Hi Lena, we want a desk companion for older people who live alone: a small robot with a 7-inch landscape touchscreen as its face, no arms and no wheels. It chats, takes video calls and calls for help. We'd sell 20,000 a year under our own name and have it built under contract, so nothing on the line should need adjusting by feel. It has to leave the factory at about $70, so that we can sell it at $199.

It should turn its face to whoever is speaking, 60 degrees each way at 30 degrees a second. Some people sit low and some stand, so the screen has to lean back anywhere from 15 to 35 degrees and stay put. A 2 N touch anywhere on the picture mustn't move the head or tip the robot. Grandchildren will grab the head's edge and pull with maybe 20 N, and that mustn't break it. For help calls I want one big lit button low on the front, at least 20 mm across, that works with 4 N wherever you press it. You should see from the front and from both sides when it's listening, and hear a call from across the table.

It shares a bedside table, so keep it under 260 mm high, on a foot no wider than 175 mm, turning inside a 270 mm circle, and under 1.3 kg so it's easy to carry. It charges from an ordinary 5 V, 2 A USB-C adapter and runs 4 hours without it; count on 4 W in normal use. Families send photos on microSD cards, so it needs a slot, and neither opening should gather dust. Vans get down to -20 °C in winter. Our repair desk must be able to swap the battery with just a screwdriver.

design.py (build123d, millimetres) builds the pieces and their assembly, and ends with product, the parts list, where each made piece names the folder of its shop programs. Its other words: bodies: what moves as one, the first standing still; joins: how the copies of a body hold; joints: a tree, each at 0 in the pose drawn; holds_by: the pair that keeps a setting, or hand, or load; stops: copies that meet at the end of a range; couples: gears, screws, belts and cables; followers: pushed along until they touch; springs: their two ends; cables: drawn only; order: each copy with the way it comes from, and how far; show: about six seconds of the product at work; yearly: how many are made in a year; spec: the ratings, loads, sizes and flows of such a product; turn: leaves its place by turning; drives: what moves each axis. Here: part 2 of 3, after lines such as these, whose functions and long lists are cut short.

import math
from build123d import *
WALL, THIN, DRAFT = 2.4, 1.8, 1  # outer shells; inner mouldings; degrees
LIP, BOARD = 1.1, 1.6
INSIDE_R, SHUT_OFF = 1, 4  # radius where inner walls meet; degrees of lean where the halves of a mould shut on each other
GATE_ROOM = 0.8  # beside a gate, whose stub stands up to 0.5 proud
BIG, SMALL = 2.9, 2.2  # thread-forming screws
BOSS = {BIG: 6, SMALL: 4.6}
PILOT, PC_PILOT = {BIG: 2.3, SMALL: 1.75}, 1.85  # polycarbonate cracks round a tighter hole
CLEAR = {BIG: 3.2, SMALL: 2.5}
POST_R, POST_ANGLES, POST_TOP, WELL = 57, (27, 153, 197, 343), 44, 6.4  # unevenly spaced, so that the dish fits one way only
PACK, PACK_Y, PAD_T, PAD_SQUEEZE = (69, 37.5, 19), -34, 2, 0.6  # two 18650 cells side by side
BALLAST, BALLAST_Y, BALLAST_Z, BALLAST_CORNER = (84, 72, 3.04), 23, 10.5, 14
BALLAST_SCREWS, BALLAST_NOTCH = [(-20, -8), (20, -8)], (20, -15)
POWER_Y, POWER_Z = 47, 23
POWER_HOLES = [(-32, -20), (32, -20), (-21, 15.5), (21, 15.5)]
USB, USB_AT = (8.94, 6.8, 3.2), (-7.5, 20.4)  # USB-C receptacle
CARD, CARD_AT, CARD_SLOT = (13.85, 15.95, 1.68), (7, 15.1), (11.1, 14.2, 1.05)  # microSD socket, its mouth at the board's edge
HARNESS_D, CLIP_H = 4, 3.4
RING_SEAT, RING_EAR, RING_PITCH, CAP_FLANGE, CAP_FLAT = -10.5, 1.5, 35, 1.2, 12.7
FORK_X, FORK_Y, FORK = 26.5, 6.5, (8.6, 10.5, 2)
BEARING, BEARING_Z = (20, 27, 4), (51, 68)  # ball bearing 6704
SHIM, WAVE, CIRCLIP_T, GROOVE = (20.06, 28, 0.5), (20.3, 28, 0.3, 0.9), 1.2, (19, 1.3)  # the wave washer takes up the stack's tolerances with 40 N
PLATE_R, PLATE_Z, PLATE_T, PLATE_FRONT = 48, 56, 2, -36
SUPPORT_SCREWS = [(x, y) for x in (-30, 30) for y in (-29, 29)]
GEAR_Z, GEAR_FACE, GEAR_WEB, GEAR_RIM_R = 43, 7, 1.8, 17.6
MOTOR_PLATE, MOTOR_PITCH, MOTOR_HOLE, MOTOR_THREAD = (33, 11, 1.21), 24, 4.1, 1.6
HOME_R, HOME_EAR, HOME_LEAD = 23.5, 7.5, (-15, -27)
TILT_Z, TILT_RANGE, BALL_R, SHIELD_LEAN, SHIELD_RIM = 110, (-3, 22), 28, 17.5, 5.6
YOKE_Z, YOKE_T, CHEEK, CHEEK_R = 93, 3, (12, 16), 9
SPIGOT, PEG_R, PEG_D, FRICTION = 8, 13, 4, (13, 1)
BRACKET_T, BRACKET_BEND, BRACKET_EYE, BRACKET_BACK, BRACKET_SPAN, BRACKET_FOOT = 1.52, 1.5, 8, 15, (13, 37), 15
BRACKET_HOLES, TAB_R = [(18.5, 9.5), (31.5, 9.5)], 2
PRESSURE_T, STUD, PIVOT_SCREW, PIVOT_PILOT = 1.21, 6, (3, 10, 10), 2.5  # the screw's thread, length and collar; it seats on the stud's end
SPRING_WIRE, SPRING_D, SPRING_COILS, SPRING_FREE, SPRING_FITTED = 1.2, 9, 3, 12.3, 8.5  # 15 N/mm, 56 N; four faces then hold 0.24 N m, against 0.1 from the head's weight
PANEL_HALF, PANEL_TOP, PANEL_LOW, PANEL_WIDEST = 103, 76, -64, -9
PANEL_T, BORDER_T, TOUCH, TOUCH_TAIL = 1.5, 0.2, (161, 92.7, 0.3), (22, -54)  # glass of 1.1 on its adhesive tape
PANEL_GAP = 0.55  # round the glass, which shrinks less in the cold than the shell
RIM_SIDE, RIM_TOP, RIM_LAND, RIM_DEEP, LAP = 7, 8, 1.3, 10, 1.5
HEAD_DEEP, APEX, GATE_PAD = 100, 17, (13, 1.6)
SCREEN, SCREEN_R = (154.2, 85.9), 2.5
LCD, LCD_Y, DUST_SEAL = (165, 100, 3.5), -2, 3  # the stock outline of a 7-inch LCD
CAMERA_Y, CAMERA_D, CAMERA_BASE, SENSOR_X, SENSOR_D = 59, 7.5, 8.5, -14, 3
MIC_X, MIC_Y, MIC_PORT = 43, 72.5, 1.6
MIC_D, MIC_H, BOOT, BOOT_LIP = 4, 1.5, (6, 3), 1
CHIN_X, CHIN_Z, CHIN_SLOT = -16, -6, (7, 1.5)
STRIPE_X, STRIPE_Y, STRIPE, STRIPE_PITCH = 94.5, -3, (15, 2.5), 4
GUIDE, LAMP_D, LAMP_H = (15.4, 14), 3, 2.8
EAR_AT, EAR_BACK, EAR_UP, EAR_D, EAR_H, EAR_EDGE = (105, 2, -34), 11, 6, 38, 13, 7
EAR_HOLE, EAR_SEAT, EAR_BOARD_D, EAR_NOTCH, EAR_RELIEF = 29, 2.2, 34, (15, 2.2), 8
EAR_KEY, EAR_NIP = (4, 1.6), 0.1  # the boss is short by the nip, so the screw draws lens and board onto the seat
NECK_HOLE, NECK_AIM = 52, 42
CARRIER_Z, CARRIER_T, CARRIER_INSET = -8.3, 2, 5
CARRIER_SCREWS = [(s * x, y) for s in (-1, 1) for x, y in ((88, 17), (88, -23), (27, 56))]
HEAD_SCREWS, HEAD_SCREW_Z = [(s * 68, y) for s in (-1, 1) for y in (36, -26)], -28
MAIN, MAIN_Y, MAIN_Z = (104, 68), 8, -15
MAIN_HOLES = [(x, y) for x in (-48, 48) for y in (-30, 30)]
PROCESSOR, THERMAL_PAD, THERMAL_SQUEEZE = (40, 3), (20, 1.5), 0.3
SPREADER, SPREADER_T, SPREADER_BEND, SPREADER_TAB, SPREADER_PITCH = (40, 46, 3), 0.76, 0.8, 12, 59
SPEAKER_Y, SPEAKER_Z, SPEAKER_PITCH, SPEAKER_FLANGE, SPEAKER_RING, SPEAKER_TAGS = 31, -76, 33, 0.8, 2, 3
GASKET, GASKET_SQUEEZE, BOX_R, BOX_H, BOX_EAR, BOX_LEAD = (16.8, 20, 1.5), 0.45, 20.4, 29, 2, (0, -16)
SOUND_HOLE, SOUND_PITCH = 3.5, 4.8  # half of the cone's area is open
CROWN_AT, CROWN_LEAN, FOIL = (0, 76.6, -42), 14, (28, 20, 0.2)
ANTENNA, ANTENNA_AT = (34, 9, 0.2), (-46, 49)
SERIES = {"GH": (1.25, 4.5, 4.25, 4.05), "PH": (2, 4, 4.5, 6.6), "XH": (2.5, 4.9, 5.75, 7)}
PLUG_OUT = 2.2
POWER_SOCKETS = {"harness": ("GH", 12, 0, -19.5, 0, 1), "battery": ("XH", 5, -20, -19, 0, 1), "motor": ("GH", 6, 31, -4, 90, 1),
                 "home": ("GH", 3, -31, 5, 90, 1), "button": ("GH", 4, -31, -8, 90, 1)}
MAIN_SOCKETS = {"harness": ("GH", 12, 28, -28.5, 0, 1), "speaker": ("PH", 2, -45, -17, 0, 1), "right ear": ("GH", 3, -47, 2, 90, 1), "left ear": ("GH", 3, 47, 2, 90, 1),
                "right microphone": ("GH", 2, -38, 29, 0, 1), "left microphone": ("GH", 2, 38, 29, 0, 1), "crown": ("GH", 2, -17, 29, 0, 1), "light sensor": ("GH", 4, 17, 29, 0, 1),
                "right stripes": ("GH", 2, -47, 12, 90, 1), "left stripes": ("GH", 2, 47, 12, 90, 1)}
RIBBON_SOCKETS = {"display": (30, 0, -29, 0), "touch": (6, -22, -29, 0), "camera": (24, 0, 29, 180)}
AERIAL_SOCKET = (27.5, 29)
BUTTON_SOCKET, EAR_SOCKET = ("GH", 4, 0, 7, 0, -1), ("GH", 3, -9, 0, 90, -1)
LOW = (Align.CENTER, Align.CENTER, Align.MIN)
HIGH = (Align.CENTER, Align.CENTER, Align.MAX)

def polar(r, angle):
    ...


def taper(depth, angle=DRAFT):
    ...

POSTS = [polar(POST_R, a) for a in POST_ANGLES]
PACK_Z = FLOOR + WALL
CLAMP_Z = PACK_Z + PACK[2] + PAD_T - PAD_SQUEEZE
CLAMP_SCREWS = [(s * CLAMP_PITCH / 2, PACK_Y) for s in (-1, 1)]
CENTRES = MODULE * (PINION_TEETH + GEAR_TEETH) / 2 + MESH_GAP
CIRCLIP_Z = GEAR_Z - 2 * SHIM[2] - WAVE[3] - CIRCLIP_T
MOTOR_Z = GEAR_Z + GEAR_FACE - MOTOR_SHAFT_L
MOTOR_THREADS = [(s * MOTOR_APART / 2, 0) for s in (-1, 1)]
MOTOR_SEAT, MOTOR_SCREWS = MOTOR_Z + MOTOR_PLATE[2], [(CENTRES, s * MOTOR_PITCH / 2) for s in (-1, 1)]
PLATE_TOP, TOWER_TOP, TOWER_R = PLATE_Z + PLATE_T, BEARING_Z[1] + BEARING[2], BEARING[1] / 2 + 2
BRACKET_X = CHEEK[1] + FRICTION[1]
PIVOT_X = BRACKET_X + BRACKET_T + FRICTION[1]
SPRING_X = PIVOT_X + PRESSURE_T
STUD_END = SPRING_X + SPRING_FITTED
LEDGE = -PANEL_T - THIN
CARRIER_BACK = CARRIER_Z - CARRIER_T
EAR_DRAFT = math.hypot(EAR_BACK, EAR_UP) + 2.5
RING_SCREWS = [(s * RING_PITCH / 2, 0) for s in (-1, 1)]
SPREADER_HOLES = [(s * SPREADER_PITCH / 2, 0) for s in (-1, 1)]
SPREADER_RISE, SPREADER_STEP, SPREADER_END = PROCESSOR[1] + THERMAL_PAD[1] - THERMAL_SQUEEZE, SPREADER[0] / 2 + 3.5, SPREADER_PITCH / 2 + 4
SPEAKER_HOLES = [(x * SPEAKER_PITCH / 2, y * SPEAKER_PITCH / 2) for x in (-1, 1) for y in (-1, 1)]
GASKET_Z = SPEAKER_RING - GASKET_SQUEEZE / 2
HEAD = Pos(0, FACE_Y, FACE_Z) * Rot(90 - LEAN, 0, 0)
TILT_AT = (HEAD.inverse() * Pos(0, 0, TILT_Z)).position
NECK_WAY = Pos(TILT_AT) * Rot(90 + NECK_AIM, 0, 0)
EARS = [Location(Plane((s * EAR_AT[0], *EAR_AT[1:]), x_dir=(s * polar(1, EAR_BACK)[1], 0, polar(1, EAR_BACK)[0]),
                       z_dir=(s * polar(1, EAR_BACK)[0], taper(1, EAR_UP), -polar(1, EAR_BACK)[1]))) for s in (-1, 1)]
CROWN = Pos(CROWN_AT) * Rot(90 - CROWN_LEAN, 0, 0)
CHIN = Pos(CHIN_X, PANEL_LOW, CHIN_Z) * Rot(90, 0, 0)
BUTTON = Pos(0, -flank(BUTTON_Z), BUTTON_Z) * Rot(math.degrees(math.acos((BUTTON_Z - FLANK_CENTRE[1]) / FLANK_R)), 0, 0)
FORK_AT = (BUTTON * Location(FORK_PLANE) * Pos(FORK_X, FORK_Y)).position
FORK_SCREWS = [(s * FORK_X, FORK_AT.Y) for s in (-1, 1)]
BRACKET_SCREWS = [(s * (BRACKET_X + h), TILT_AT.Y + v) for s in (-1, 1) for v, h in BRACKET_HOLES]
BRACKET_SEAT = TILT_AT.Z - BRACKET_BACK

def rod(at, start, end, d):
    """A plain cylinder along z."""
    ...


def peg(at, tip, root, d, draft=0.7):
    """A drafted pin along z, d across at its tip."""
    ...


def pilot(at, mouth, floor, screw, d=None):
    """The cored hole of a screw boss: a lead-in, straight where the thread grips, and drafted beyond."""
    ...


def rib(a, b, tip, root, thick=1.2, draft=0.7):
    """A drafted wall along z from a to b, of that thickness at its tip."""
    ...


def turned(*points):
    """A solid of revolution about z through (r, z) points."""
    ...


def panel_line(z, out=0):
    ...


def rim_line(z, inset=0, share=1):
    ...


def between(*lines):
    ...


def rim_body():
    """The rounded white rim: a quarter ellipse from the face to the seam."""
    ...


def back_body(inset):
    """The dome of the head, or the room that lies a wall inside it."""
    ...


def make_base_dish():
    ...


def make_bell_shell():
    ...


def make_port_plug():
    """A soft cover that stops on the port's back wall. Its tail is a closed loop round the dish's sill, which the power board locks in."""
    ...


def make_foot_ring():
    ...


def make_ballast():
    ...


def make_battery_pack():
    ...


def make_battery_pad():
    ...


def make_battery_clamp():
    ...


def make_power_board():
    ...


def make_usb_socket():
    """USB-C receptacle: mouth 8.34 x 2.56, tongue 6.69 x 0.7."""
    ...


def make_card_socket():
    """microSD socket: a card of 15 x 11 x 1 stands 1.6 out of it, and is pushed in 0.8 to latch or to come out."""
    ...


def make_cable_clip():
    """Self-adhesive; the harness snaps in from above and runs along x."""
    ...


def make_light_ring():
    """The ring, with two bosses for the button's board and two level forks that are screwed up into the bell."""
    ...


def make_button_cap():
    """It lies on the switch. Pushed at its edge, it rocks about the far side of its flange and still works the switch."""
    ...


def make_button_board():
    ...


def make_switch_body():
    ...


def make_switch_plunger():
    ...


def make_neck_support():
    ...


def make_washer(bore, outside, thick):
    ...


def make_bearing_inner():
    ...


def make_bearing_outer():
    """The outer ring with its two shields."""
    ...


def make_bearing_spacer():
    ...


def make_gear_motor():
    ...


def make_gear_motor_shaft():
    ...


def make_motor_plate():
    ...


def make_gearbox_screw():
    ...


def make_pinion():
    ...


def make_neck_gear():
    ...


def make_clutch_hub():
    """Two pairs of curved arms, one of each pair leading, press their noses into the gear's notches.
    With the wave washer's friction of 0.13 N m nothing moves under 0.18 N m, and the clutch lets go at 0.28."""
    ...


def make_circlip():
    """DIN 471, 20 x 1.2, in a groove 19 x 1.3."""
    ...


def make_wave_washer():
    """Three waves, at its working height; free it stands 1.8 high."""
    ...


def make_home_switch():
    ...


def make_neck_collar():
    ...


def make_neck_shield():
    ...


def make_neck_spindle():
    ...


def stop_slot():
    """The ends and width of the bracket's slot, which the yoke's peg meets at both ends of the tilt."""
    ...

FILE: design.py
def bracket_web():
    """The bracket's web, from its foot round the eye."""
    root, (a, b, wide) = -BRACKET_BACK + BRACKET_BEND + BRACKET_T, stop_slot()
    corners = [(BRACKET_SPAN[1], root + 4, 2), (PEG_R + 1, PEG_R + 2, 5), (-BRACKET_EYE, BRACKET_EYE - 1, 7), (-BRACKET_EYE, -BRACKET_EYE, 7), (BRACKET_SPAN[0], -BRACKET_EYE, 2)]
    with BuildSketch() as web:
        Polygon((BRACKET_SPAN[1], root), *[corner[:2] for corner in corners], (BRACKET_SPAN[0], root), align=None)
        for x, y, radius in corners:
            fillet(web.vertices().sort_by_distance((x, y))[0], radius)
        Circle(SPIGOT / 2 + 0.08, mode=Mode.SUBTRACT)
        SlotCenterPoint((Vector(a) + Vector(b)) / 2, b, wide, mode=Mode.SUBTRACT)
    return web.sketch


def make_right_tilt_bracket():
    heel = BRACKET_BEND + BRACKET_T
    with BuildPart() as bracket:
        extrude(bracket_web(), BRACKET_T, dir=(0, 0, 1))
        with BuildSketch(Plane.YZ.offset(BRACKET_SPAN[0])):
            with Locations((heel - BRACKET_BACK, heel)):
                Circle(heel)
                Circle(BRACKET_BEND, mode=Mode.SUBTRACT)
                Rectangle(heel, heel, align=Align.MAX, mode=Mode.INTERSECT)
            with Locations((-BRACKET_BACK, heel)):
                Rectangle(BRACKET_T, BRACKET_FOOT - heel, align=Align.MIN)
        extrude(amount=BRACKET_SPAN[1] - BRACKET_SPAN[0])
        fillet(bracket.edges().filter_by(Axis.Y).group_by(Axis.Z)[-1], TAB_R)
        with Locations(Plane.XZ.offset(BRACKET_BACK)):
            with Locations(*BRACKET_HOLES):
                Hole(CLEAR[BIG] / 2, BRACKET_T)
    return bracket.part


def make_left_tilt_bracket():
    with BuildPart() as bracket:
        add(make_right_tilt_bracket())
        mirror(about=Plane.YZ, mode=Mode.REPLACE)
    return bracket.part


def make_friction_washer():
    return make_washer(SPIGOT + 0.25, *FRICTION)


def make_pressure_plate():
    """The yoke's peg keeps it from turning, so the outer friction washer brakes too and no torque reaches the screw."""
    with BuildPart() as plate:
        with BuildSketch():
            Circle(FRICTION[0] / 2)
            SlotCenterPoint((PEG_R / 2, 0), (PEG_R, 0), PEG_D + 5)
            Circle(STUD / 2 + 0.25, mode=Mode.SUBTRACT)
            with Locations((PEG_R, 0)):
                Circle(PEG_D / 2 + 0.1, mode=Mode.SUBTRACT)
        extrude(amount=PRESSURE_T)
    return plate.part


def make_pivot_spring():
    """A coil spring at its fitted length."""
    return make_washer(SPRING_D - 2 * SPRING_WIRE, SPRING_D, SPRING_FITTED)


def cross_recess(d, top):
    return [Pos(0, 0, top) * Rot(0, 0, turn) * Solid.make_box(d, 0.22 * d, 0.45 * d, Plane((-d / 2, -0.11 * d, -0.45 * d))) for turn in (0, 90)]


def make_tapping_screw(d, length):
    with BuildPart() as screw:
        add(turned((0, -length), (0.1 * d, -length), (d / 2, 0.8 * d - length), (d / 2, 0), (0.95 * d, 0), (0.95 * d, 0.48 * d), (0.63 * d, 0.83 * d), (0, 0.83 * d)))
        add(cross_recess(d, 0.83 * d), mode=Mode.SUBTRACT)
    return screw.part


def make_pivot_screw():
    with BuildPart() as screw:
        add([make_tapping_screw(*PIVOT_SCREW[:2]), rod((0, 0), 0, 0.8, PIVOT_SCREW[2])])
    return screw.part


# Head shells

def chin_slot():
    with BuildPart() as slot:
        with BuildSketch():
            SlotOverall(*CHIN_SLOT)
        extrude(amount=RIM_TOP + 4)
    return CHIN * slot.part


def gate_pad(side):
    """A low pad beside the seam under the chin, on which a shell's gate is cut flush"""
    y = PANEL_LOW - RIM_TOP + 0.45
    return rib((-GATE_PAD[0] / 2, y), (GATE_PAD[0] / 2, y), side * GATE_PAD[1] - RIM_DEEP, -RIM_DEEP, 1)


def make_front_shell():
    seam = -RIM_DEEP
    with BuildPart() as room:
        corner = [rim_line(LEDGE - INSIDE_R + up, WALL + 1.35 + INSIDE_R - out) for out, up in (polar(INSIDE_R, angle) for angle in range(0, 91, 18))]
        add([Solid.make_loft(corner), between(corner[0], rim_line(seam - LAP - 1, WALL + 0.9))])  # the rim's wall is rounded into the ledge
        with BuildPart(mode=Mode.SUBTRACT):
            for at in CARRIER_SCREWS:
                add(peg(at, CARRIER_Z, 0, BOSS[SMALL]))
            for s in (-1, 1):
                x, y = s * (LCD[0] / 2 + 0.95), LCD_Y + s * (LCD[1] / 2 + 0.95)  # ribs locate the display
                add([rib(a, b, LEDGE - 2.5, 0, 1.4) for a, b in (((x, -18), (x, 12)), ((-52, y), (-28, y)), ((28, y), (52, y)))])
                add(rib((s * MIC_X, MIC_Y + 2), (s * MIC_X, MIC_Y + 9), LEDGE - 3, 0, BOOT[0] + 1))  # microphone pockets
                add(peg((s * MIC_X, MIC_Y), LEDGE - 3, 0, BOOT[0] + 3))
            add(rib((-CAMERA_BASE / 2 - 1.6, CAMERA_Y), (CAMERA_BASE / 2 + 1.6, CAMERA_Y), LEDGE - 2.5, 0, CAMERA_BASE + 3.2))
    with BuildPart() as shell:
        add([rim_body(), gate_pad(1), between(rim_line(seam, LIP + 0.4), rim_line(seam - LAP, LIP + 0.85))])  # with the lip that enters the rear shell
        add([between(panel_line(-PANEL_T, PANEL_GAP), panel_line(1, PANEL_GAP + 0.05)), room.part], mode=Mode.SUBTRACT)
        with BuildSketch():
            RectangleRounded(TOUCH[0] + 2 * PANEL_GAP, TOUCH[1] + 2 * PANEL_GAP, 4)  # the glass lies on the ledge round this window, the LCD behind it
            with Locations((TOUCH_TAIL[0], TOUCH_TAIL[1] - 2)):
                RectangleRounded(8, 14, 1, align=(Align.CENTER, Align.MIN))
            with Locations((-STRIPE_X, STRIPE_Y), (STRIPE_X, STRIPE_Y)):
                RectangleRounded(GUIDE[0] + 0.3, GUIDE[1] + 0.3, 1.6)
            with Locations(*[(s * (STRIPE_X - GUIDE[0] / 2), STRIPE_Y) for s in (-1, 1)]):  # reliefs for the stubs of the light guides' gates
                RectangleRounded(2 * GATE_ROOM, 4, 0.5)
            with Locations((0, CAMERA_Y)):
                Circle(CAMERA_D / 2 + 0.15)
            with Locations((SENSOR_X, CAMERA_Y)):
                Circle(SENSOR_D / 2 + 0.05)
            with Locations((-MIC_X, MIC_Y), (MIC_X, MIC_Y)):
                Circle(MIC_PORT / 2)
        extrude(amount=LEDGE - 0.5, mode=Mode.SUBTRACT)
        add(rib((-CAMERA_BASE / 2 - 0.1, CAMERA_Y), (CAMERA_BASE / 2 + 0.1, CAMERA_Y), LEDGE, LEDGE - 3, CAMERA_BASE + 0.2), mode=Mode.SUBTRACT)
        for s in (-1, 1):
            add([peg((s * MIC_X, MIC_Y), LEDGE, seam - LAP - 1, BOOT[0] - 0.3), peg((s * MIC_X, MIC_Y), -PANEL_T, LEDGE, MIC_PORT, 15)], mode=Mode.SUBTRACT)
        for at in CARRIER_SCREWS:
            add(pilot(at, CARRIER_Z, LEDGE + 0.6, SMALL), mode=Mode.SUBTRACT)
        add(chin_slot(), mode=Mode.SUBTRACT)
    return shell.part


def ear_key(deep, play=0):
    """A tapered bar across the ear: its two ends are the lens's keys, and their notches in the seat."""
    with BuildPart() as bar:
        with BuildSketch():
            Rectangle(EAR_KEY[0] + 2 * play, EAR_D - 0.6 + 2 * play)
        extrude(amount=-deep, taper=EAR_DRAFT)
    return bar.part


def ear_opening(ear):
    """The seat of an ear; its walls lean so that it draws straight out sideways."""
    deep = EAR_SEAT + 1
    seat = turned((0, -deep), (EAR_HOLE / 2 - taper(deep, EAR_DRAFT), -deep), (EAR_HOLE / 2, 0), (EAR_D / 2 + 0.1, 0), (EAR_D / 2 + taper(8, EAR_DRAFT), 8), (0, 8))
    relief = peg((EAR_RELIEF / 2 - EAR_D / 2 - GATE_ROOM, 0), 0, deep, EAR_RELIEF, EAR_DRAFT)  # at the back, for the stub of the lens's gate
    return ear * (seat + ear_key(deep, 0.1) + relief)


def neck_opening():
    return NECK_WAY * peg((0, 0), 7, 28, NECK_HOLE - 0.15)


def make_rear_shell():
    seam, back = -RIM_DEEP, -HEAD_DEEP - 1
    gasket = SPEAKER_Z - GASKET_Z - GASKET[2] + GASKET_SQUEEZE / 2
    speaker_screws = [(x, y + SPEAKER_Y) for x, y in SPEAKER_HOLES]
    with BuildPart() as room:
        add(back_body(WALL))
        for ear in EARS:  # flat seats for the ear boards, and a flat for the touch foil
            add(ear * rod((0, 0), -EAR_SEAT, 10, 2 * EAR_D), mode=Mode.SUBTRACT)
        add(CROWN * rod((0, 0), -10, 0, 70), mode=Mode.SUBTRACT)
        with BuildPart(mode=Mode.SUBTRACT):
            add(peg((0, SPEAKER_Y), gasket, back, 2 * GASKET[1] - 1))
            for at, (x, y) in zip(speaker_screws, SPEAKER_HOLES):
                add([peg(at, SPEAKER_Z - SPEAKER_FLANGE, back, BOSS[BIG]), rib(at, (x / 2, y / 2 + SPEAKER_Y), gasket - 0.5, back, 3.4)])
            add(peg((0, SPEAKER_Y), back, gasket + 1, 2 * GASKET[0] + 1.2), mode=Mode.SUBTRACT)
            for x, y in BRACKET_SCREWS:
                add([peg((x, y), BRACKET_SEAT, back, BOSS[BIG]), rib((x, y), (x + math.copysign(9, x), y), BRACKET_SEAT - 3, back)])
            for pair in (BRACKET_SCREWS[:2], BRACKET_SCREWS[2:]):
                add(rib(*pair, BRACKET_SEAT, back))
            for at in HEAD_SCREWS:
                add(peg(at, HEAD_SCREW_Z + 1, back, WELL + 2 * 1.6))
        fillet(room.edges(Select.NEW), WALL / 4)  # their roots; a larger radius would sink the glossy dome
        for ear in EARS:  # a rib in each ear board's notch turns its socket to the back
            x, y, z = (ear * Pos(-EAR_NOTCH[0] - 0.8, 0, -EAR_SEAT - BOARD)).position
            add(rib((x, y), (1.1 * x, y), z, back, EAR_NOTCH[1] - 0.7), mode=Mode.SUBTRACT)
    with BuildPart() as shell:
        add([back_body(0), gate_pad(-1)])
        add(room.part, mode=Mode.SUBTRACT)
        add(between(rim_line(seam + 1, LIP - 0.05), rim_line(seam - LAP - 0.2, LIP + 0.75)), mode=Mode.SUBTRACT)  # rebate for the front shell's lip
        add([*(ear_opening(ear) for ear in EARS), neck_opening()], mode=Mode.SUBTRACT)
        cores = [pilot(at, SPEAKER_Z - SPEAKER_FLANGE, SPEAKER_Z - (10.5 if at[1] > SPEAKER_Y else 19), BIG) for at in speaker_screws]
        cores += [pilot(at, BRACKET_SEAT, BRACKET_SEAT - (22 if at[1] > TILT_AT.Y + 25 else 17), BIG) for at in BRACKET_SCREWS]
        for at in HEAD_SCREWS:
            cores.append(peg(at, HEAD_SCREW_Z - WALL, back, WELL).fuse(rod(at, HEAD_SCREW_Z - WALL, HEAD_SCREW_Z, CLEAR[BIG]), peg(at, HEAD_SCREW_Z, HEAD_SCREW_Z + 1, BOSS[BIG] + 0.15, 15)))
        add(cores, mode=Mode.SUBTRACT)
        with BuildSketch(Plane.XY.offset(back)):  # sound holes, and vents on both sides of them
            with Locations((0, SPEAKER_Y)):
                Circle(SOUND_HOLE / 2)
                for ring in (1, 2, 3):
                    with PolarLocations(SOUND_PITCH * ring, 6 * ring):
                        Circle(SOUND_HOLE / 2)
            with Locations(*[(s * 38, SPEAKER_Y + 5 * k) for s in (-1, 1) for k in range(-3, 2)]):
                SlotOverall(14, 2)
        extrude(amount=SPEAKER_Z - back - 6, mode=Mode.SUBTRACT)
    return shell.part


def make_face_border():
    """The cover glass is opaque but for these windows."""
    with BuildPart() as border:
        with BuildSketch():
            add(Face(panel_line(0)))
            RectangleRounded(*SCREEN, SCREEN_R, mode=Mode.SUBTRACT)
            with Locations((0, CAMERA_Y)):
                Circle(CAMERA_D / 2, mode=Mode.SUBTRACT)
            with Locations((SENSOR_X, CAMERA_Y)):
                Circle(SENSOR_D / 2, mode=Mode.SUBTRACT)
            with Locations((-STRIPE_X, STRIPE_Y), (STRIPE_X, STRIPE_Y)):
                with GridLocations(0, STRIPE_PITCH, 1, 3):
                    RectangleRounded(*STRIPE, 0.3, mode=Mode.SUBTRACT)
        extrude(amount=BORDER_T, dir=(0, 0, -1))
    return border.part


def make_face_panel():
    """One unbroken cover glass over screen, camera and stripes, with the touch sensor's film bonded behind it."""
    with BuildPart() as panel:
        extrude(Face(panel_line(0)), PANEL_T, dir=(0, 0, -1))
        add(make_face_border(), mode=Mode.SUBTRACT)
        with BuildSketch(Plane.XY.offset(-PANEL_T)):
            RectangleRounded(*TOUCH[:2], 4)
        extrude(amount=-TOUCH[2])
    return panel.part


def make_light_guide():
    """A diffusing plate behind the three stripes. It stands on the carrier, with one leg on each side of its lamp."""
    with BuildPart() as guide:
        with BuildSketch(Plane.XY.offset(LEDGE)):
            RectangleRounded(*GUIDE, 1.5)
        extrude(amount=THIN, taper=DRAFT)
        for y in (1 - GUIDE[1] / 2, GUIDE[1] / 2 - 1):
            add(rib((1.5 - GUIDE[0] / 2, y), (2.5, y), CARRIER_Z, LEDGE))
    return guide.part


def ear_section(inset):
    r, top = EAR_D / 2 - inset, EAR_H - inset
    with BuildSketch() as section:
        with BuildLine():
            crown = TangentArc((0, top), (r - 0.5, top - 1.6), tangent=(1, 0))
            Polyline(crown @ 1, (r, 0), (0, 0), crown @ 0)
        make_face()
        fillet(section.vertices().sort_by_distance(crown @ 1)[0], EAR_EDGE - inset)
    return section.sketch


def make_ear_lens():
    boss, hole, top, end = BOSS[SMALL] / 2 - 0.05, PC_PILOT / 2, EAR_H - THIN + 0.2, EAR_NIP - EAR_SEAT
    with BuildPart() as lens:
        add(ear_key(EAR_KEY[1]))  # two keys under the rim keep it from turning on its screw
        add(peg((0, 0), 0, -EAR_SEAT, EAR_D - 2 * THIN), mode=Mode.SUBTRACT)
        with BuildSketch(Plane.XZ):
            add(ear_section(0))
            add(ear_section(THIN), mode=Mode.SUBTRACT)
            Polygon((0, top), (hole - 0.12, top), (hole, end + 5.5), (hole, end + 0.3), (hole + 0.3, end), (boss, end), (boss + 0.15, top + 0.6), (0, top + 0.6), align=None)  # screw boss
        revolve(axis=Axis.Z)
    return lens.part


def make_ear_board():
    with BuildPart() as board:
        with BuildSketch():
            Circle(EAR_BOARD_D / 2)
            Circle(CLEAR[SMALL] / 2, mode=Mode.SUBTRACT)
            with Locations((-EAR_NOTCH[0], 0)):
                RectangleRounded(4, EAR_NOTCH[1], 0.6, align=(Align.MAX, Align.CENTER), mode=Mode.SUBTRACT)
        extrude(amount=BOARD)
    return board.part


# Inside the head

def make_display():
    with BuildPart() as display:
        with BuildSketch(Plane.XY.offset(LEDGE)):
            with Locations((0, LCD_Y)):
                RectangleRounded(*LCD[:2], 1)
        extrude(amount=-LCD[2])
    return display.part


def make_display_gasket():
    """Keeps dust out of the gap between touch sensor and LCD."""
    with BuildPart() as gasket:
        with BuildSketch():
            RectangleRounded(*TOUCH[:2], 4)
            RectangleRounded(TOUCH[0] - 2 * DUST_SEAL, TOUCH[1] - 2 * DUST_SEAL, 1, mode=Mode.SUBTRACT)
        extrude(amount=PAD_T)
    return gasket.part


def make_display_cushion():
    with BuildPart() as cushion:
        with BuildSketch():
            RectangleRounded(LCD[0] - 3, LCD[1] - 3, 16)
            RectangleRounded(LCD[0] - 13, LCD[1] - 13, 11, mode=Mode.SUBTRACT)
        extrude(amount=PAD_T)
    return cushion.part


def make_display_carrier():
    board_screws = [(x, y + MAIN_Y) for x, y in MAIN_HOLES + SPREADER_HOLES]
    root = CARRIER_BACK + 1
    with BuildPart() as carrier:
        add(between(panel_line(CARRIER_Z, -CARRIER_INSET), panel_line(CARRIER_BACK, -CARRIER_INSET - 0.05)))
        for s in (-1, 1):
            (x, top), (_, low) = [at for at in HEAD_SCREWS if at[0] * s > 0]
            add([rib((x, low), (x, top), MAIN_Z - 2, root), rib((0, top if s > 0 else low), (x, top if s > 0 else low), MAIN_Z + 2, root),
                 rib((0, top if s < 0 else low), (x, top if s < 0 else low), MAIN_Z + 2, root)])
        add(rib((0, -26), (0, 36), MAIN_Z, root))  # carries the board's middle
        for at in board_screws:
            add(peg(at, MAIN_Z, root, BOSS[SMALL]))
        for x, y in HEAD_SCREWS:
            add([peg((x, y), HEAD_SCREW_Z, root, BOSS[BIG]), rib((x - 7, y), (x + 7, y), HEAD_SCREW_Z + 7, root)])
            add(pilot((x, y), HEAD_SCREW_Z, CARRIER_BACK, BIG), mode=Mode.SUBTRACT)
        for at in board_screws:
            add(pilot(at, MAIN_Z, CARRIER_Z, SMALL), mode=Mode.SUBTRACT)
        with BuildSketch(Plane.XY.offset(CARRIER_Z)):
            with Locations(*CARRIER_SCREWS):
                Circle(CLEAR[SMALL] / 2)
            with Locations((-STRIPE_X, STRIPE_Y), (STRIPE_X, STRIPE_Y)):
                Circle(LAMP_D / 2 + 0.05)
            with Locations((0, -36)):  # ways for the ribbons and the light sensor's leads
                SlotOverall(28, 7)
            with Locations(TOUCH_TAIL):
                SlotOverall(10, 3)
            with Locations((0, CAMERA_Y - 10)):
                SlotOverall(17, 5)
            with Locations((SENSOR_X, CAMERA_Y)):
                Circle(3.5)
            with Locations(*[(s * x, MAIN_Y - 1) for s in (-1, 1) for x in (14, 49)]):  # windows save weight
                RectangleRounded(18, 42, 4)
        extrude(amount=-CARRIER_T, mode=Mode.SUBTRACT)
    return carrier.part


def make_camera():
    with BuildPart() as camera:
        with Locations((0, 0, LEDGE)):
            Box(CAMERA_BASE, CAMERA_BASE, LCD[2], align=HIGH)
            Cylinder(CAMERA_D / 2, THIN - 0.2, align=LOW)
        add(turned((0, -PANEL_T - 1), (1.2, -PANEL_T - 1), (2.9, -PANEL_T), (0, -PANEL_T)), mode=Mode.SUBTRACT)
    return camera.part


def make_camera_pad():
    with BuildPart() as pad:
        with BuildSketch():
            RectangleRounded(CAMERA_BASE - 0.5, CAMERA_BASE - 0.5, 1)
        extrude(amount=PAD_T)
    return pad.part


def make_light_sensor():
    with BuildPart() as sensor:
        add(turned((0, LEDGE - 1), (1.9, LEDGE - 1), (1.9, LEDGE), (SENSOR_D / 2, LEDGE), (SENSOR_D / 2, -PANEL_T - 0.2), (0, -PANEL_T - 0.2)))
    return sensor.part


def make_stripe_lamp():
    with BuildPart() as lamp:
        add(turned((0, -1), (1.9, -1), (1.9, 0), (LAMP_D / 2, 0), (LAMP_D / 2, LAMP_H), (0, LAMP_H)))
    return lamp.part


def make_microphone():
    """Can with its dust cloth in front, and the board with two solder pads behind."""
    r, high = MIC_D / 2, MIC_H
    with BuildPart() as capsule:
        add(turned((0, 0.2), (r - 0.6, 0.2), (r - 0.6, 0), (r, 0), (r, high), (1.3, high), (1.3, high + 0.2), (0, high + 0.2)))
        fillet(capsule.edges().filter_by(GeomType.CIRCLE).group_by(SortBy.RADIUS)[-1], 0.2)
        add(turned((0, 0.6), (r - 0.2, 0.6), (r - 0.2, high - 0.2), (0.25, high - 0.2), (0.25, high + 0.2), (0, high + 0.2)), mode=Mode.SUBTRACT)
        with GridLocations(1.7, 0, 2, 1):
            Cylinder(0.45, 0.4)
    return capsule.part


def make_microphone_boot():
    r, long = BOOT[0] / 2, BOOT[1]
    with BuildPart() as boot:
        add(turned((1.4, 0), (r, 0), (r, -long), (MIC_D / 2 - 0.11, -long), (MIC_D / 2 - 0.11, -BOOT_LIP), (1.4, -BOOT_LIP)))
    return boot.part


def make_main_board():
    with BuildPart() as board:
        with BuildSketch():
            RectangleRounded(*MAIN, 3)
            with Locations(*MAIN_HOLES, *SPREADER_HOLES):
                Circle(CLEAR[SMALL] / 2, mode=Mode.SUBTRACT)
        extrude(amount=BOARD)
    return board.part


def make_processor_module():
    with BuildPart() as module:
        Box(PROCESSOR[0], PROCESSOR[0], 1, align=LOW)
        Box(PROCESSOR[0] - 2.5, PROCESSOR[0] - 2.5, PROCESSOR[1], align=LOW)  # shield can
    return module.part


def make_thermal_pad():
    with BuildPart() as pad:
        with BuildSketch():
            RectangleRounded(THERMAL_PAD[0], THERMAL_PAD[0], 2)
        extrude(amount=THERMAL_PAD[1])
    return pad.part


def make_heat_spreader():
    t, step, end = SPREADER_T, SPREADER_STEP, SPREADER_END
    with BuildPart() as spreader:
        with BuildSketch(Plane.XZ) as section:  # the two cranked tabs
            Polygon((0, SPREADER_RISE), (step - t, SPREADER_RISE), (step - t, 0), (end, 0), (end, t), (step, t), (step, SPREADER_RISE + t), (0, SPREADER_RISE + t), align=None)
            for corner, radius in (((step - t, SPREADER_RISE), 0), ((step, t), 0), ((step - t, 0), t), ((step, SPREADER_RISE + t), t)):
                fillet(section.vertices().sort_by_distance(corner)[0], SPREADER_BEND + radius)
            mirror(about=Plane.YZ)
        extrude(amount=SPREADER_TAB / 2, both=True)
        fillet(spreader.edges().filter_by(Axis.Z).filter_by(lambda e: abs(e.center().X) > end - 0.1), TAB_R)
        with BuildSketch(Plane.XY.offset(SPREADER_RISE)):
            RectangleRounded(*SPREADER)
        extrude(amount=t)
        with Locations(*SPREADER_HOLES):
            Hole(CLEAR[SMALL] / 2)
    return spreader.part


def make_speaker():
    """Pressed frame, magnet and solder tags; the sound goes to +z."""
    t = SPEAKER_FLANGE
    with BuildPart() as speaker:
        add(turned((0, -8), (16.5, -8), (17.9, 0), (17.9, t), (17, t), (15.6, t - 8), (0, t - 8)))
        with Locations((0, 0, -3.8)):
            for turn in (0, 90):  # windows behind the cone
                Box(40, 15.5, 4, rotation=(0, 0, turn), mode=Mode.SUBTRACT)
        with BuildSketch():
            RectangleRounded(40, 40, 3.5)
            Circle(17, mode=Mode.SUBTRACT)
            with Locations(*SPEAKER_HOLES):
                Circle(CLEAR[BIG] / 2, mode=Mode.SUBTRACT)
        extrude(amount=t)
        add(turned((0, -8), (14, -8), (14, -10), (15, -10), (15, -16), (14, -16), (14, -18), (0, -18)))
        with Locations((-SPEAKER_TAGS, -15.7, -8), (SPEAKER_TAGS, -15.7, -8)):
            Box(2.4, 4, 1.5, align=HIGH)
    return speaker.part


def make_speaker_cone():
    low = SPEAKER_FLANGE
    with BuildPart() as cone:
        add(turned((0, -2.7), (5.6, -4.7), (13.3, low), (14.9, low + 1.1), (16.5, low), (19.5, low), (19.5, SPEAKER_RING), (17.5, SPEAKER_RING), (17.5, low + 0.4),
                   (16.5, low + 0.4), (14.9, low + 1.5), (13.3, low + 0.4), (5.6, -4.3), (0, -2.3)))
    return cone.part


def make_speaker_gasket():
    return make_washer(2 * GASKET[0], 2 * GASKET[1], GASKET[2])


def make_speaker_box():
    with BuildPart() as box:
        with BuildSketch():
            for turn in (45, 135):
                SlotCenterToCenter(SPEAKER_PITCH * math.sqrt(2), 7.4, turn)
        extrude(amount=BOX_EAR, taper=DRAFT)
        add(peg((0, 0), BOX_H, 0, 2 * (BOX_R - taper(BOX_H, 0.7))))
        fillet(box.edges().group_by(Axis.Z)[-1], 2.5)
        with BuildPart(mode=Mode.SUBTRACT) as room:
            add(peg((0, 0), BOX_H - THIN, 0, 2 * (BOX_R - 1.5 - taper(BOX_H - THIN, 0.7))))
            fillet(room.edges().group_by(Axis.Z)[-1], 1)
        with Locations(*SPEAKER_HOLES):
            Hole(CLEAR[BIG] / 2)
        add(rod(BOX_LEAD, BOX_H - THIN - 1, BOX_H, 2.2), mode=Mode.SUBTRACT)  # the two leads; the glue that seals the rim closes it round them
    return box.part


def make_film(size):
    with BuildPart() as film:
        with BuildSketch():
            RectangleRounded(*size[:2], 1.5)
        extrude(amount=size[2])
    return film.part


def make_socket(series, ways):
    pitch, more, deep, high = SERIES[series]
    with BuildPart() as socket:
        Box(pitch * (ways - 1) + more, deep, high, align=LOW)
        with Locations((0, 0, 1)):
            add(make_plug(series, ways, 0), mode=Mode.SUBTRACT)
    return socket.part


def make_plug(series, ways, grip=0.06):
    pitch, more, deep, high = SERIES[series]
    with BuildPart() as plug:
        Box(pitch * (ways - 1) + more - 1.6 + grip, deep - 1.6, high - 1 + PLUG_OUT, align=LOW)
        with Locations((0, deep / 2 - 0.6)):  # polarising key
            Box(pitch, 0.6, high - 1 + PLUG_OUT, align=LOW)
    return plug.part


def make_ribbon_socket(ways):
    with BuildPart() as socket:
        Box(0.5 * ways + 3.6, 5.6, 2, align=LOW)
        with Locations((0, -2.8, 1)):
            Box(0.5 * ways + 0.6, 7, 0.5, mode=Mode.SUBTRACT)
    return socket.part


def make_aerial_socket():
    with BuildPart() as socket:
        Box(2.6, 2.6, 0.4, align=LOW)
        Cylinder(1, 1.25, align=LOW)
    return socket.part


# Where the boards and units stand
POWER = Pos(0, POWER_Y, POWER_Z)
MAIN_BOARD = HEAD * Pos(0, MAIN_Y, MAIN_Z) * Rot(0, 180, 0)
BUTTON_PCB = BUTTON * Pos(0, 0, RING_SEAT - RING_EAR - BOARD)
EAR_PCBS = [HEAD * ear * Pos(0, 0, -EAR_SEAT - BOARD) for ear in EARS]
MOTOR = Pos(CENTRES, 0, MOTOR_Z) * Rot(0, 0, 90)
HOME = Pos(0, -HOME_R, PLATE_TOP)
SPEAKER_BOX = HEAD * Pos(0, SPEAKER_Y, SPEAKER_Z)
SPEAKER = SPEAKER_BOX * Rot(0, 180, 0)
PIVOTS = [Pos(0, 0, TILT_Z) * Rot(0, 90 * s, 0) for s in (-1, 1)]
CLIPS = [Pos(-20, -2, BALLAST_Z + BALLAST[2]), SPEAKER_BOX * Pos(0, 7, BOX_H) * Rot(0, 0, 180)]
FLIP, TOP = Rot(180, 0, 0), Pos(0, 0, BOARD)
SOCKETS = {**{f"power {name}": (POWER, socket) for name, socket in POWER_SOCKETS.items()}, **{name: (MAIN_BOARD, socket) for name, socket in MAIN_SOCKETS.items()},
           "button board": (BUTTON_PCB, BUTTON_SOCKET), "left ear board": (EAR_PCBS[0], EAR_SOCKET), "right ear board": (EAR_PCBS[1], EAR_SOCKET)}
KINDS = sorted({socket[:2] for _, socket in SOCKETS.values()})


def socket_place(name):
    board, (_, _, x, y, turn, side) = SOCKETS[name]
    return board * Pos(x, y) * (TOP if side > 0 else FLIP) * Rot(0, 0, turn)


def ribbon_place(name):
    _, x, y, turn = RIBBON_SOCKETS[name]
    return MAIN_BOARD * TOP * Pos(x, y) * Rot(0, 0, turn)


def of_kind(*kind):
    return [name for name, (_, socket) in SOCKETS.items() if socket[:2] == kind]


if __name__ == "__main__":
    big_screw, small_screw, long_screw = make_tapping_screw(BIG, 9.5), make_tapping_screw(SMALL, 6.5), make_tapping_screw(SMALL, 8)
    inner, outer, friction, spring = make_bearing_inner(), make_bearing_outer(), make_friction_washer(), make_pivot_spring()
    plate, pivot_screw, gearbox_screw, clip, shim = make_pressure_plate(), make_pivot_screw(), make_gearbox_screw(), make_cable_clip(), make_washer(*SHIM)
    lens, ear_board, guide, lamp, boot, microphone = make_ear_lens(), make_ear_board(), make_light_guide(), make_stripe_lamp(), make_microphone_boot(), make_microphone()
    socket, plug = {kind: make_socket(*kind) for kind in KINDS}, {kind: make_plug(*kind) for kind in KINDS}
    seated, on_axis = Pos(0, 0, 1), HEAD * Pos(TILT_AT)
    assembly = Compound(children=[
        Pos() * make_base_dish(),  # Base dish-1
        Pos() * make_bell_shell(),  # Bell shell-1
        Pos() * make_foot_ring(),  # Foot ring-1
        Pos(0, BALLAST_Y, BALLAST_Z) * make_ballast(),  # Ballast-1
        Pos(0, PACK_Y, PACK_Z) * make_battery_pack(),  # Battery pack-1
        Pos(0, PACK_Y, CLAMP_Z - PAD_T) * make_battery_pad(),  # Battery pad-1
        Pos(0, PACK_Y, CLAMP_Z) * make_battery_clamp(),  # Battery clamp-1
        POWER * make_power_board(),  # Power board-1
        POWER * TOP * Pos(USB_AT) * make_usb_socket(),  # Charging socket-1
        POWER * TOP * Pos(CARD_AT) * make_card_socket(),  # Card socket-1

        Pos() * make_port_plug(),  # Port plug-1
        *[place * clip for place in CLIPS],  # Cable clip
        BUTTON * make_light_ring(),  # Light ring-1
        BUTTON * make_button_cap(),  # Button cap-1
        BUTTON_PCB * make_button_board(),  # Button board-1
        BUTTON_PCB * TOP * make_switch_body(),  # Switch body-1
        BUTTON_PCB * TOP * make_switch_plunger(),  # Switch plunger-1
        Pos() * make_neck_support(),  # Neck support-1
        *[Pos(0, 0, z) * outer for z in BEARING_Z],  # Bearing outer ring
        *[Pos(0, 0, z) * inner for z in BEARING_Z],  # Bearing inner ring
        Pos(0, 0, BEARING_Z[0] + BEARING[2]) * make_bearing_spacer(),  # Bearing spacer-1
        HOME * make_home_switch(),  # Home switch-1
        MOTOR * make_gear_motor(),  # Gear motor-1
        MOTOR * make_gear_motor_shaft(),  # Gear motor shaft-1
        MOTOR * make_motor_plate(),  # Motor plate-1
        Pos(CENTRES, 0, GEAR_Z) * make_pinion(),  # Pinion-1
        Pos(0, 0, GEAR_Z) * make_neck_gear(),  # Neck gear-1
        Pos(0, 0, GEAR_Z + GEAR_WEB) * make_clutch_hub(),  # Clutch hub-1
        *[Pos(0, 0, z) * shim for z in (GEAR_Z - SHIM[2], CIRCLIP_Z + CIRCLIP_T)],  # Shim ring
        Pos(0, 0, GEAR_Z - SHIM[2] - WAVE[3]) * make_wave_washer(),  # Wave washer-1
        Pos(0, 0, CIRCLIP_Z) * make_circlip(),  # Circlip-1
        Pos() * make_neck_spindle(),  # Neck spindle-1
        Pos() * make_neck_collar(),  # Neck collar-1
        Pos() * make_neck_shield(),  # Neck shield-1
        *[pivot * Pos(0, 0, z) * friction for pivot in PIVOTS for z in (CHEEK[1], PIVOT_X - FRICTION[1])],  # Friction washer
        *[pivot * Pos(0, 0, PIVOT_X) * Rot(0, 0, 180 * k) * plate for k, pivot in enumerate(PIVOTS)],  # Pressure plate
        *[pivot * Pos(0, 0, SPRING_X) * spring for pivot in PIVOTS],  # Pivot spring
        *[pivot * Pos(0, 0, STUD_END) * pivot_screw for pivot in PIVOTS],  # Pivot screw
        on_axis * Location(Plane((-BRACKET_X, 0, 0), (0, -1, 0), (-1, 0, 0))) * make_left_tilt_bracket(),  # Left tilt bracket-1
        on_axis * Location(Plane((BRACKET_X, 0, 0), (0, 1, 0), (1, 0, 0))) * make_right_tilt_bracket(),  # Right tilt bracket-1
        HEAD * make_rear_shell(),  # Rear shell-1
        HEAD * make_front_shell(),  # Front shell-1
        HEAD * make_face_panel(),  # Face panel-1
        HEAD * make_face_border(),  # Face border-1
        *[HEAD * Pos(s * STRIPE_X, STRIPE_Y) * Rot(0, 0, 90 - 90 * s) * guide for s in (-1, 1)],  # Light guide
        *[HEAD * Pos(s * STRIPE_X, STRIPE_Y, CARRIER_BACK) * lamp for s in (-1, 1)],  # Stripe lamp
        *[HEAD * ear * lens for ear in EARS],  # Ear lens
        *[place * ear_board for place in EAR_PCBS],  # Ear board
        HEAD * make_display(),  # Touch display-1
        HEAD * Pos(0, 0, -PANEL_T - TOUCH[2] - PAD_T) * make_display_gasket(),  # Display gasket-1
        HEAD * Pos(0, LCD_Y, CARRIER_Z) * make_display_cushion(),  # Display cushion-1
        HEAD * make_display_carrier(),  # Display carrier-1
        HEAD * Pos(0, CAMERA_Y) * make_camera(),  # Camera-1
        HEAD * Pos(0, CAMERA_Y, CARRIER_Z) * make_camera_pad(),  # Camera pad-1
        HEAD * Pos(SENSOR_X, CAMERA_Y) * make_light_sensor(),  # Light sensor-1
        *[HEAD * Pos(s * MIC_X, MIC_Y, LEDGE) * boot for s in (-1, 1)],  # Microphone boot
        *[HEAD * Pos(s * MIC_X, MIC_Y, LEDGE - BOOT_LIP - MIC_H) * microphone for s in (-1, 1)],  # Microphone
        HEAD * Pos(*ANTENNA_AT, CARRIER_BACK - ANTENNA[2]) * make_film(ANTENNA),  # Antenna-1
        HEAD * CROWN * make_film(FOIL),  # Touch foil-1
        MAIN_BOARD * make_main_board(),  # Main board-1
        MAIN_BOARD * TOP * make_processor_module(),  # Processor module-1
        MAIN_BOARD * TOP * Pos(0, 0, PROCESSOR[1]) * make_thermal_pad(),  # Thermal pad-1
        MAIN_BOARD * TOP * make_heat_spreader(),  # Heat spreader-1
        MAIN_BOARD * TOP * Pos(AERIAL_SOCKET) * make_aerial_socket(),  # Antenna socket-1
        ribbon_place("display") * make_ribbon_socket(RIBBON_SOCKETS["display"][0]),  # Display socket-1
        ribbon_place("touch") * make_ribbon_socket(RIBBON_SOCKETS["touch"][0]),  # Touch socket-1
        ribbon_place("camera") * make_ribbon_socket(RIBBON_SOCKETS["camera"][0]),  # Camera socket-1
        SPEAKER * make_speaker(),  # Speaker-1
        SPEAKER * make_speaker_cone(),  # Speaker cone-1
        SPEAKER * Pos(0, 0, GASKET_Z) * make_speaker_gasket(),  # Speaker gasket-1
        SPEAKER_BOX * make_speaker_box(),  # Speaker box-1
        *[socket_place(name) * socket["GH", 2] for name in of_kind("GH", 2)],  # Socket GH2
        *[socket_place(name) * socket["GH", 3] for name in of_kind("GH", 3)],  # Socket GH3
        *[socket_place(name) * socket["GH", 4] for name in of_kind("GH", 4)],  # Socket GH4
        *[socket_place(name) * socket["GH", 6] for name in of_kind("GH", 6)],  # Socket GH6
        *[socket_place(name) * socket["GH", 12] for name in of_kind("GH", 12)],  # Socket GH12
        *[socket_place(name) * socket["PH", 2] for name in of_kind("PH", 2)],  # Socket PH2
        *[socket_place(name) * socket["XH", 5] for name in of_kind("XH", 5)],  # Socket XH5
        *[socket_place(name) * seated * plug["GH", 2] for name in of_kind("GH", 2)],  # Plug GH2
        *[socket_place(name) * seated * plug["GH", 3] for name in of_kind("GH", 3)],  # Plug GH3
        *[socket_place(name) * seated * plug["GH", 4] for name in of_kind("GH", 4)],  # Plug GH4
        *[socket_place(name) * seated * plug["GH", 6] for name in of_kind("GH", 6)],  # Plug GH6
        *[socket_place(name) * seated * plug["GH", 12] for name in of_kind("GH", 12)],  # Plug GH12
        *[socket_place(name) * seated * plug["PH", 2] for name in of_kind("PH", 2)],  # Plug PH2
        *[socket_place(name) * seated * plug["XH", 5] for name in of_kind("XH", 5)],  # Plug XH5
        *[Pos(*at, POST_TOP - WALL) * FLIP * big_screw for at in POSTS],  # Base screw
        *[Pos(x, y + BALLAST_Y, BALLAST_Z + BALLAST[2]) * big_screw for x, y in BALLAST_SCREWS],  # Ballast screw
        *[Pos(*at, CLAMP_Z + PLATE_T) * big_screw for at in CLAMP_SCREWS],  # Clamp screw
        *[POWER * TOP * Pos(at) * small_screw for at in POWER_HOLES],  # Power board screw
        *[BUTTON_PCB * Pos(at) * FLIP * small_screw for at in RING_SCREWS],  # Button screw
        *[Pos(*at, FORK_AT.Z - FORK[2]) * FLIP * long_screw for at in FORK_SCREWS],  # Ring screw
        *[Pos(*at, PLATE_Z) * FLIP * big_screw for at in SUPPORT_SCREWS],  # Support screw
        HOME * TOP * Pos(HOME_EAR, 0) * small_screw,  # Home switch screw-1
        *[MOTOR * Pos(*at, MOTOR_PLATE[2]) * gearbox_screw for at in MOTOR_THREADS],  # Gearbox screw
        *[Pos(*at, MOTOR_Z) * FLIP * big_screw for at in MOTOR_SCREWS],  # Motor screw
        *[HEAD * Pos(*at, BRACKET_SEAT + BRACKET_T) * big_screw for at in BRACKET_SCREWS],  # Bracket screw
        *[SPEAKER_BOX * Pos(*at, BOX_EAR) * big_screw for at in SPEAKER_HOLES],  # Speaker screw
        *[place * FLIP * small_screw for place in EAR_PCBS],  # Ear screw
        *[HEAD * Pos(*at, CARRIER_BACK) * FLIP * small_screw for at in CARRIER_SCREWS],  # Carrier screw
        *[MAIN_BOARD * TOP * Pos(at) * small_screw for at in MAIN_HOLES],  # Main board screw
        *[MAIN_BOARD * TOP * Pos(*at, SPREADER_T) * long_screw for at in SPREADER_HOLES],  # Spreader screw
        *[HEAD * Pos(*at, HEAD_SCREW_Z - WALL) * FLIP * big_screw for at in HEAD_SCREWS],  # Head screw
    ])


# The product

def spot(place, *at):
    return [round(v, 2) for v in (place * Pos(*at)).position]


def way(place, *along):
    return [round(v, 4) for v in ((place * Pos(*along)).position - place.position).normalized()]


def copies(name, count):
    return [f"{name}-{k + 1}" for k in range(count)]


def connector(name, half):
    """The copy of a socket or of its plug."""
    series, ways = SOCKETS[name][1][:2]
    return f"{half} {series}{ways}-{of_kind(series, ways).index(name) + 1}"


def put(names, along, travel=40):
    return {"put": [names] if isinstance(names, str) else names, "from": along, "travel": travel}


def plug_in(names):
    return [put(connector(name, "Plug"), way(socket_place(name), 0, 0, 1), 7) for name in names]


def run(body, place, *points):
    """Points of a cable's way, each a place and a heading."""
    return [[body, spot(place, *p[:3]), way(place, *p[3:])] for p in points]


def at_plug(body, name, heading):
    return run(body, socket_place(name), (0, 0, SERIES[SOCKETS[name][1][0]][3] + PLUG_OUT, 0, 0, heading))


def cable(d, colour, *runs):
    return {"d": d, "finish": f"{colour} plastic", "through": [point for part in runs for point in part]}


def lead(d, colours, plug, *runs, far_plug=None, tags=None):
    """Wires side by side, with a colour for each way of the plug from pin 1 on, or None where it is empty. They run to one terminal,
    to a row of tags (its direction and pitch) or to the same ways of another plug, and the lead twists as far as that takes."""
    body, pitch, used = runs[0][0][0], SERIES[SOCKETS[plug][1][0]][0], [n for n, colour in enumerate(colours) if colour]
    points = at_plug(body, plug, 1) + [point for part in runs for point in part] + (at_plug(body, far_plug, -1) if far_plug else [])
    in_plug, bundle = [pitch * (n - (len(colours) - 1) / 2) for n in used], [k - (len(used) - 1) / 2 for k in range(len(used))]
    sides, offsets = [Vector(way(socket_place(plug), 1, 0, 0))], [in_plug] + [[(d + 0.05) * k for k in bundle]] * (len(points) - 1)
    for _, _, heading in points[1:]:
        sides.append((sides[-1] - Vector(heading) * sides[-1].dot(Vector(heading))).normalized())
    if far_plug or tags:
        row, offsets[-1] = (way(socket_place(far_plug), 1, 0, 0), in_plug) if far_plug else (tags[0], [tags[1] * k for k in bundle])
        twist = sides[-1].get_signed_angle(Vector(row), Vector(points[-1][2])) / (len(points) - 1)
        sides = [side.rotate(Axis((0, 0, 0), point[2]), k * twist) for k, (side, point) in enumerate(zip(sides, points))]
    return [cable(d, colours[n], [[body, spot(DESK, *(Vector(at) + side * offset[k])), heading] for (_, at, heading), side, offset in zip(points, sides, offsets)]) for k, n in enumerate(used)]


def made(name, material, finish, **more):
    return {name: {"folder": name.lower().replace(" ", "_"), "material": material, "finish": finish, **more}}


def bought(name, what, material, finish, grams, **more):
    return {name: {"bought": what, "material": material, "finish": finish, "grams": grams, **more}}


WHITE, DARK, DESK = "#f4f4f2 plastic", "#2b2d31 plastic", Pos()
UP, DOWN, LEFT, RIGHT = [0, 0, 1], [0, 0, -1], [-1, 0, 0], [1, 0, 0]
FRONT, BACK, BELLY, INWARD = way(HEAD, 0, 0, 1), way(HEAD, 0, 0, -1), way(BUTTON, 0, 0, 1), way(BUTTON, 0, 0, -1)
GEAR_MOTOR = "micro metal gear motor N20, 6 V, 60 rpm, encoder"
COVER_GLASS = "cover glass 1.1, toughened, cut to shape, with opaque border and 7-inch capacitive touch sensor"
SWITCH = "tactile switch 6 x 6 x 5, surface mount, 3.4 N"
LOUDSPEAKER = "paper-cone speaker with square flange 40, 18 deep, 4 ohm, 3 W"
BALL_BEARING = "ball bearing 6704-2Z, 20 x 27 x 4"
ON_POWER, ON_EARS = [f"power {name}" for name in POWER_SOCKETS], ["left ear board", "right ear board"]
BOARD_OF = {**dict.fromkeys(ON_POWER, "Power board-1"), **dict.fromkeys(MAIN_SOCKETS, "Main board-1"), "button board": "Button board-1", **dict(zip(ON_EARS, copies("Ear board", 2)))}
ON_MAIN = ["Processor module-1", "Antenna socket-1", "Display socket-1", "Touch socket-1", "Camera socket-1"]
THROUGH_CLIP = [(x, 0, CLIP_H, 1, 0, 0) for x in (-3.5, 3.5)]
HEAD_CABLED, SIDES = [*MAIN_SOCKETS, *ON_EARS], ((-1, "left"), (1, "right"))

product = {
    "name": "Tablet-head companion robot",
    "yearly": 20000,
    # Light ring, cap, light guides and ear lenses are of a diffusing grade, the thermal pad is a soft filled gap pad, 3 W/m K, and the foam is closed-cell sponge
    "pieces": {
        **made("Base dish", "ABS", WHITE), **made("Bell shell", "ABS", WHITE), **made("Foot ring", "rubber EPDM", "dark grey rubber"),
        **made("Ballast", "steel DC01", "zinc steel"), **made("Battery pad", "foam", "black foam"), **made("Battery clamp", "ABS", DARK),
        **made("Port plug", "TPE", "#e9e9e6 rubber"), **made("Power board", "FR4", "green"), **made("Light ring", "PC", "#fff3d0 plastic"), **made("Button cap", "PC", "#e6dfcf plastic"),
        **made("Button board", "FR4", "green"), **made("Neck support", "PC-ABS", DARK), **made("Pinion", "acetal (POM)", "#ece8dc plastic"),
        **made("Neck gear", "PA6", "#d9d2b8 plastic"), **made("Clutch hub", "acetal (POM)", "#ece8dc plastic", flexible=True), **made("Neck spindle", "PBT-GF30", DARK),
        **made("Bearing spacer", "acetal (POM)", "#ece8dc plastic"), **made("Motor plate", "steel DC01", "zinc steel"), **made("Pivot spring", "spring steel", "bright steel"),
        **made("Neck collar", "ABS", WHITE), **made("Neck shield", "ABS", WHITE), **made("Friction washer", "acetal (POM)", "#ece8dc plastic"),
        **made("Left tilt bracket", "steel DC01", "zinc steel"), **made("Right tilt bracket", "steel DC01", "zinc steel"), **made("Pressure plate", "steel DC01", "zinc steel"),
        **made("Rear shell", "ABS", WHITE), **made("Front shell", "ABS", WHITE), **made("Display gasket", "foam", "black foam"),
        **made("Light guide", "PC", "#77777a plastic"), **made("Ear lens", "PC", "#b5ebc6 plastic"), **made("Ear board", "FR4", "green"),
        **made("Display cushion", "foam", "black foam"), **made("Display carrier", "PC-ABS", DARK), **made("Camera pad", "foam", "black foam"),
        **made("Microphone boot", "silicone", "black rubber"), **made("Main board", "FR4", "green"), **made("Thermal pad", "silicone", "#9db4c8 rubber"),
        **made("Heat spreader", "aluminium 5052-H32", "aluminium"), **made("Speaker gasket", "foam", "black foam"), **made("Speaker box", "ABS", DARK),
        **bought("Battery pack", "lithium-ion battery pack, 2 x 18650 in parallel, 3.7 V 5 Ah, with protection board and thermistor", "lithium cells in sleeve", "blue plastic", 96),
        **bought("Charging socket", "USB-C socket, 6 pins, 5 V 3 A", "stainless steel", "steel", 0.6),
        **bought("Card socket", "microSD card socket, push-push", "stainless steel", "steel", 0.4),
        **bought("Cable clip", "self-adhesive nylon cable clip for 4 mm", "pa6", "#efe9d8 plastic", 0.2),
        **bought("Switch body", SWITCH, "pa6", "black plastic", 0.25), **bought("Switch plunger", SWITCH, "pom", "grey plastic", 0.03),
        **bought("Bearing outer ring", BALL_BEARING, "bearing steel", "steel", 3.6), **bought("Bearing inner ring", BALL_BEARING, "bearing steel", "steel", 2.3),
        **bought("Home switch", "slotted optical sensor, 3 mm gap, one ear, three leads", "pc", "black plastic", 1.2),
        **bought("Gear motor", GEAR_MOTOR, "steel", "zinc steel", 10.5, threads=[{"male": False, "d": MOTOR_THREAD, "pitch": 0.35, "from": [*at, 0], "to": [*at, -1.5]} for at in MOTOR_THREADS]),
        **bought("Gear motor shaft", GEAR_MOTOR, "steel", "steel", 1.5), "Gearbox screw": {"bought": "ISO7045 M1.6x2.5"},
        **bought("Circlip", "shaft circlip DIN 471 20 x 1.2, groove 19 x 1.3", "spring steel", "blackened spring steel", 1.3, flexible=True),
        **bought("Wave washer", "wave spring washer 20 x 28 x 0.3, for 20 mm shaft, 40 N", "spring steel", "bright steel", 0.7, flexible=True),
        **bought("Shim ring", "shim ring 20 x 28 x 0.5, steel, DIN 988", "steel", "steel", 1.2),
        **bought("Pivot screw", "thread-forming screw for plastics 3 x 10, pan head with a collar of 10", "steel", "zinc steel", 1.1,
                 threads=[{"male": True, "d": PIVOT_SCREW[0], "pitch": -1.1, "from": [0, 0, 0], "to": [0, 0, -PIVOT_SCREW[1]]}]),
        **bought("Face panel", COVER_GLASS, "glass", "clear", 72), **bought("Face border", COVER_GLASS, "glass", "#0c0c0e plastic", 4),
        **bought("Touch display", "7-inch LCD display 1024 x 600, 165 x 100 x 3.5, 3.3 V, 1.5 W", "LCD cell in a steel frame", "#2f55b4 plastic", 105),
        **bought("Stripe lamp", "white LED 3 mm, flat top, 120 degrees, 20 mA, with leads", "epoxy", "#f2f2ee plastic", 0.15),
        **bought("Camera", "camera module, 2 megapixels, 8.5 x 8.5, with ribbon", "plastic", "#1c2028 plastic", 0.6),
        **bought("Light sensor", "ambient light sensor, 3 mm, flat top, with leads", "epoxy", "#26262c plastic", 0.15),
        **bought("Microphone", "electret microphone capsule 4 x 1.5, solder pads, -42 dB", "aluminium", "aluminium", 0.05),
        **bought("Antenna", "self-adhesive film antenna 2.4 GHz, 34 x 9, with coaxial lead", "polyimide", "black plastic", 0.3),
        **bought("Touch foil", "self-adhesive copper foil 28 x 20", "copper", "copper", 0.4),
        **bought("Processor module", "processor module 40 x 40 with shield can, 2 GB, 16 GB, Wi-Fi, 3.8 V 2 W", "glass epoxy and steel", "tin", 10),
        **bought("Antenna socket", "U.FL coaxial socket", "brass", "gold", 0.02),
        **{key: value for name, (ways, *_) in RIBBON_SOCKETS.items()
           for key, value in bought(f"{name.title()} socket", f"ribbon socket FH12, {ways} ways, 0.5 pitch", "pa6", "#d8cdb0 plastic", 0.3).items()},
        **bought("Speaker", LOUDSPEAKER, "zinc steel", "zinc steel", 43), **bought("Speaker cone", LOUDSPEAKER, "paper", "black paper", 0.8),
        **{key: value for series, ways in KINDS for half in ("Socket", "Plug")
           for key, value in bought(f"{half} {series}{ways}", f"JST {series} connector {half.lower()}, {ways} ways", "pa6", "#efe9d8 plastic", 0.1 * ways).items()},
        **{f"{name} screw": {"bought": "TAPPING 2.9x9.5"} for name in ("Base", "Ballast", "Clamp", "Support", "Motor", "Bracket", "Speaker", "Head")},
        **{f"{name} screw": {"bought": "TAPPING 2.2x6.5"} for name in ("Power board", "Button", "Home switch", "Ear", "Carrier", "Main board")},
        **{f"{name} screw": {"bought": "TAPPING 2.2x8"} for name in ("Ring", "Spreader")},
    },
    "bodies": {
        "body": ["Base dish-1"],
        "motor shaft": ["Gear motor shaft-1", "Pinion-1"],
        "neck": ["Neck spindle-1", "Neck collar-1", "Neck shield-1", "Neck gear-1", "Clutch hub-1", "Circlip-1", "Bearing spacer-1", *copies("Bearing inner ring", 2), *copies("Friction washer", 4),
                 "Wave washer-1", *copies("Shim ring", 2), *copies("Pressure plate", 2), *copies("Pivot spring", 2), *copies("Pivot screw", 2)],
        "head": ["Rear shell-1", "Front shell-1", "Face panel-1", "Face border-1", "Left tilt bracket-1", "Right tilt bracket-1", "Touch display-1", "Display gasket-1", "Display cushion-1", "Display carrier-1",
                 "Camera-1", "Camera pad-1", "Light sensor-1", "Antenna-1", "Touch foil-1", "Main board-1", "Thermal pad-1", "Heat spreader-1", *ON_MAIN,
                 "Speaker-1", "Speaker cone-1", "Speaker gasket-1", "Speaker box-1", "Cable clip-2",
                 *(copy for name in ("Light guide", "Stripe lamp", "Ear lens", "Ear board", "Microphone boot", "Microphone", "Ear screw", "Spreader screw") for copy in copies(name, 2)),
                 *(copy for name in ("Bracket screw", "Speaker screw", "Main board screw", "Head screw") for copy in copies(name, 4)), *copies("Carrier screw", 6),
                 *(connector(name, half) for name in HEAD_CABLED for half in ("Socket", "Plug"))],
        "button": ["Button cap-1"],
        "plunger": ["Switch plunger-1"],
        "port plug": ["Port plug-1"],
    },
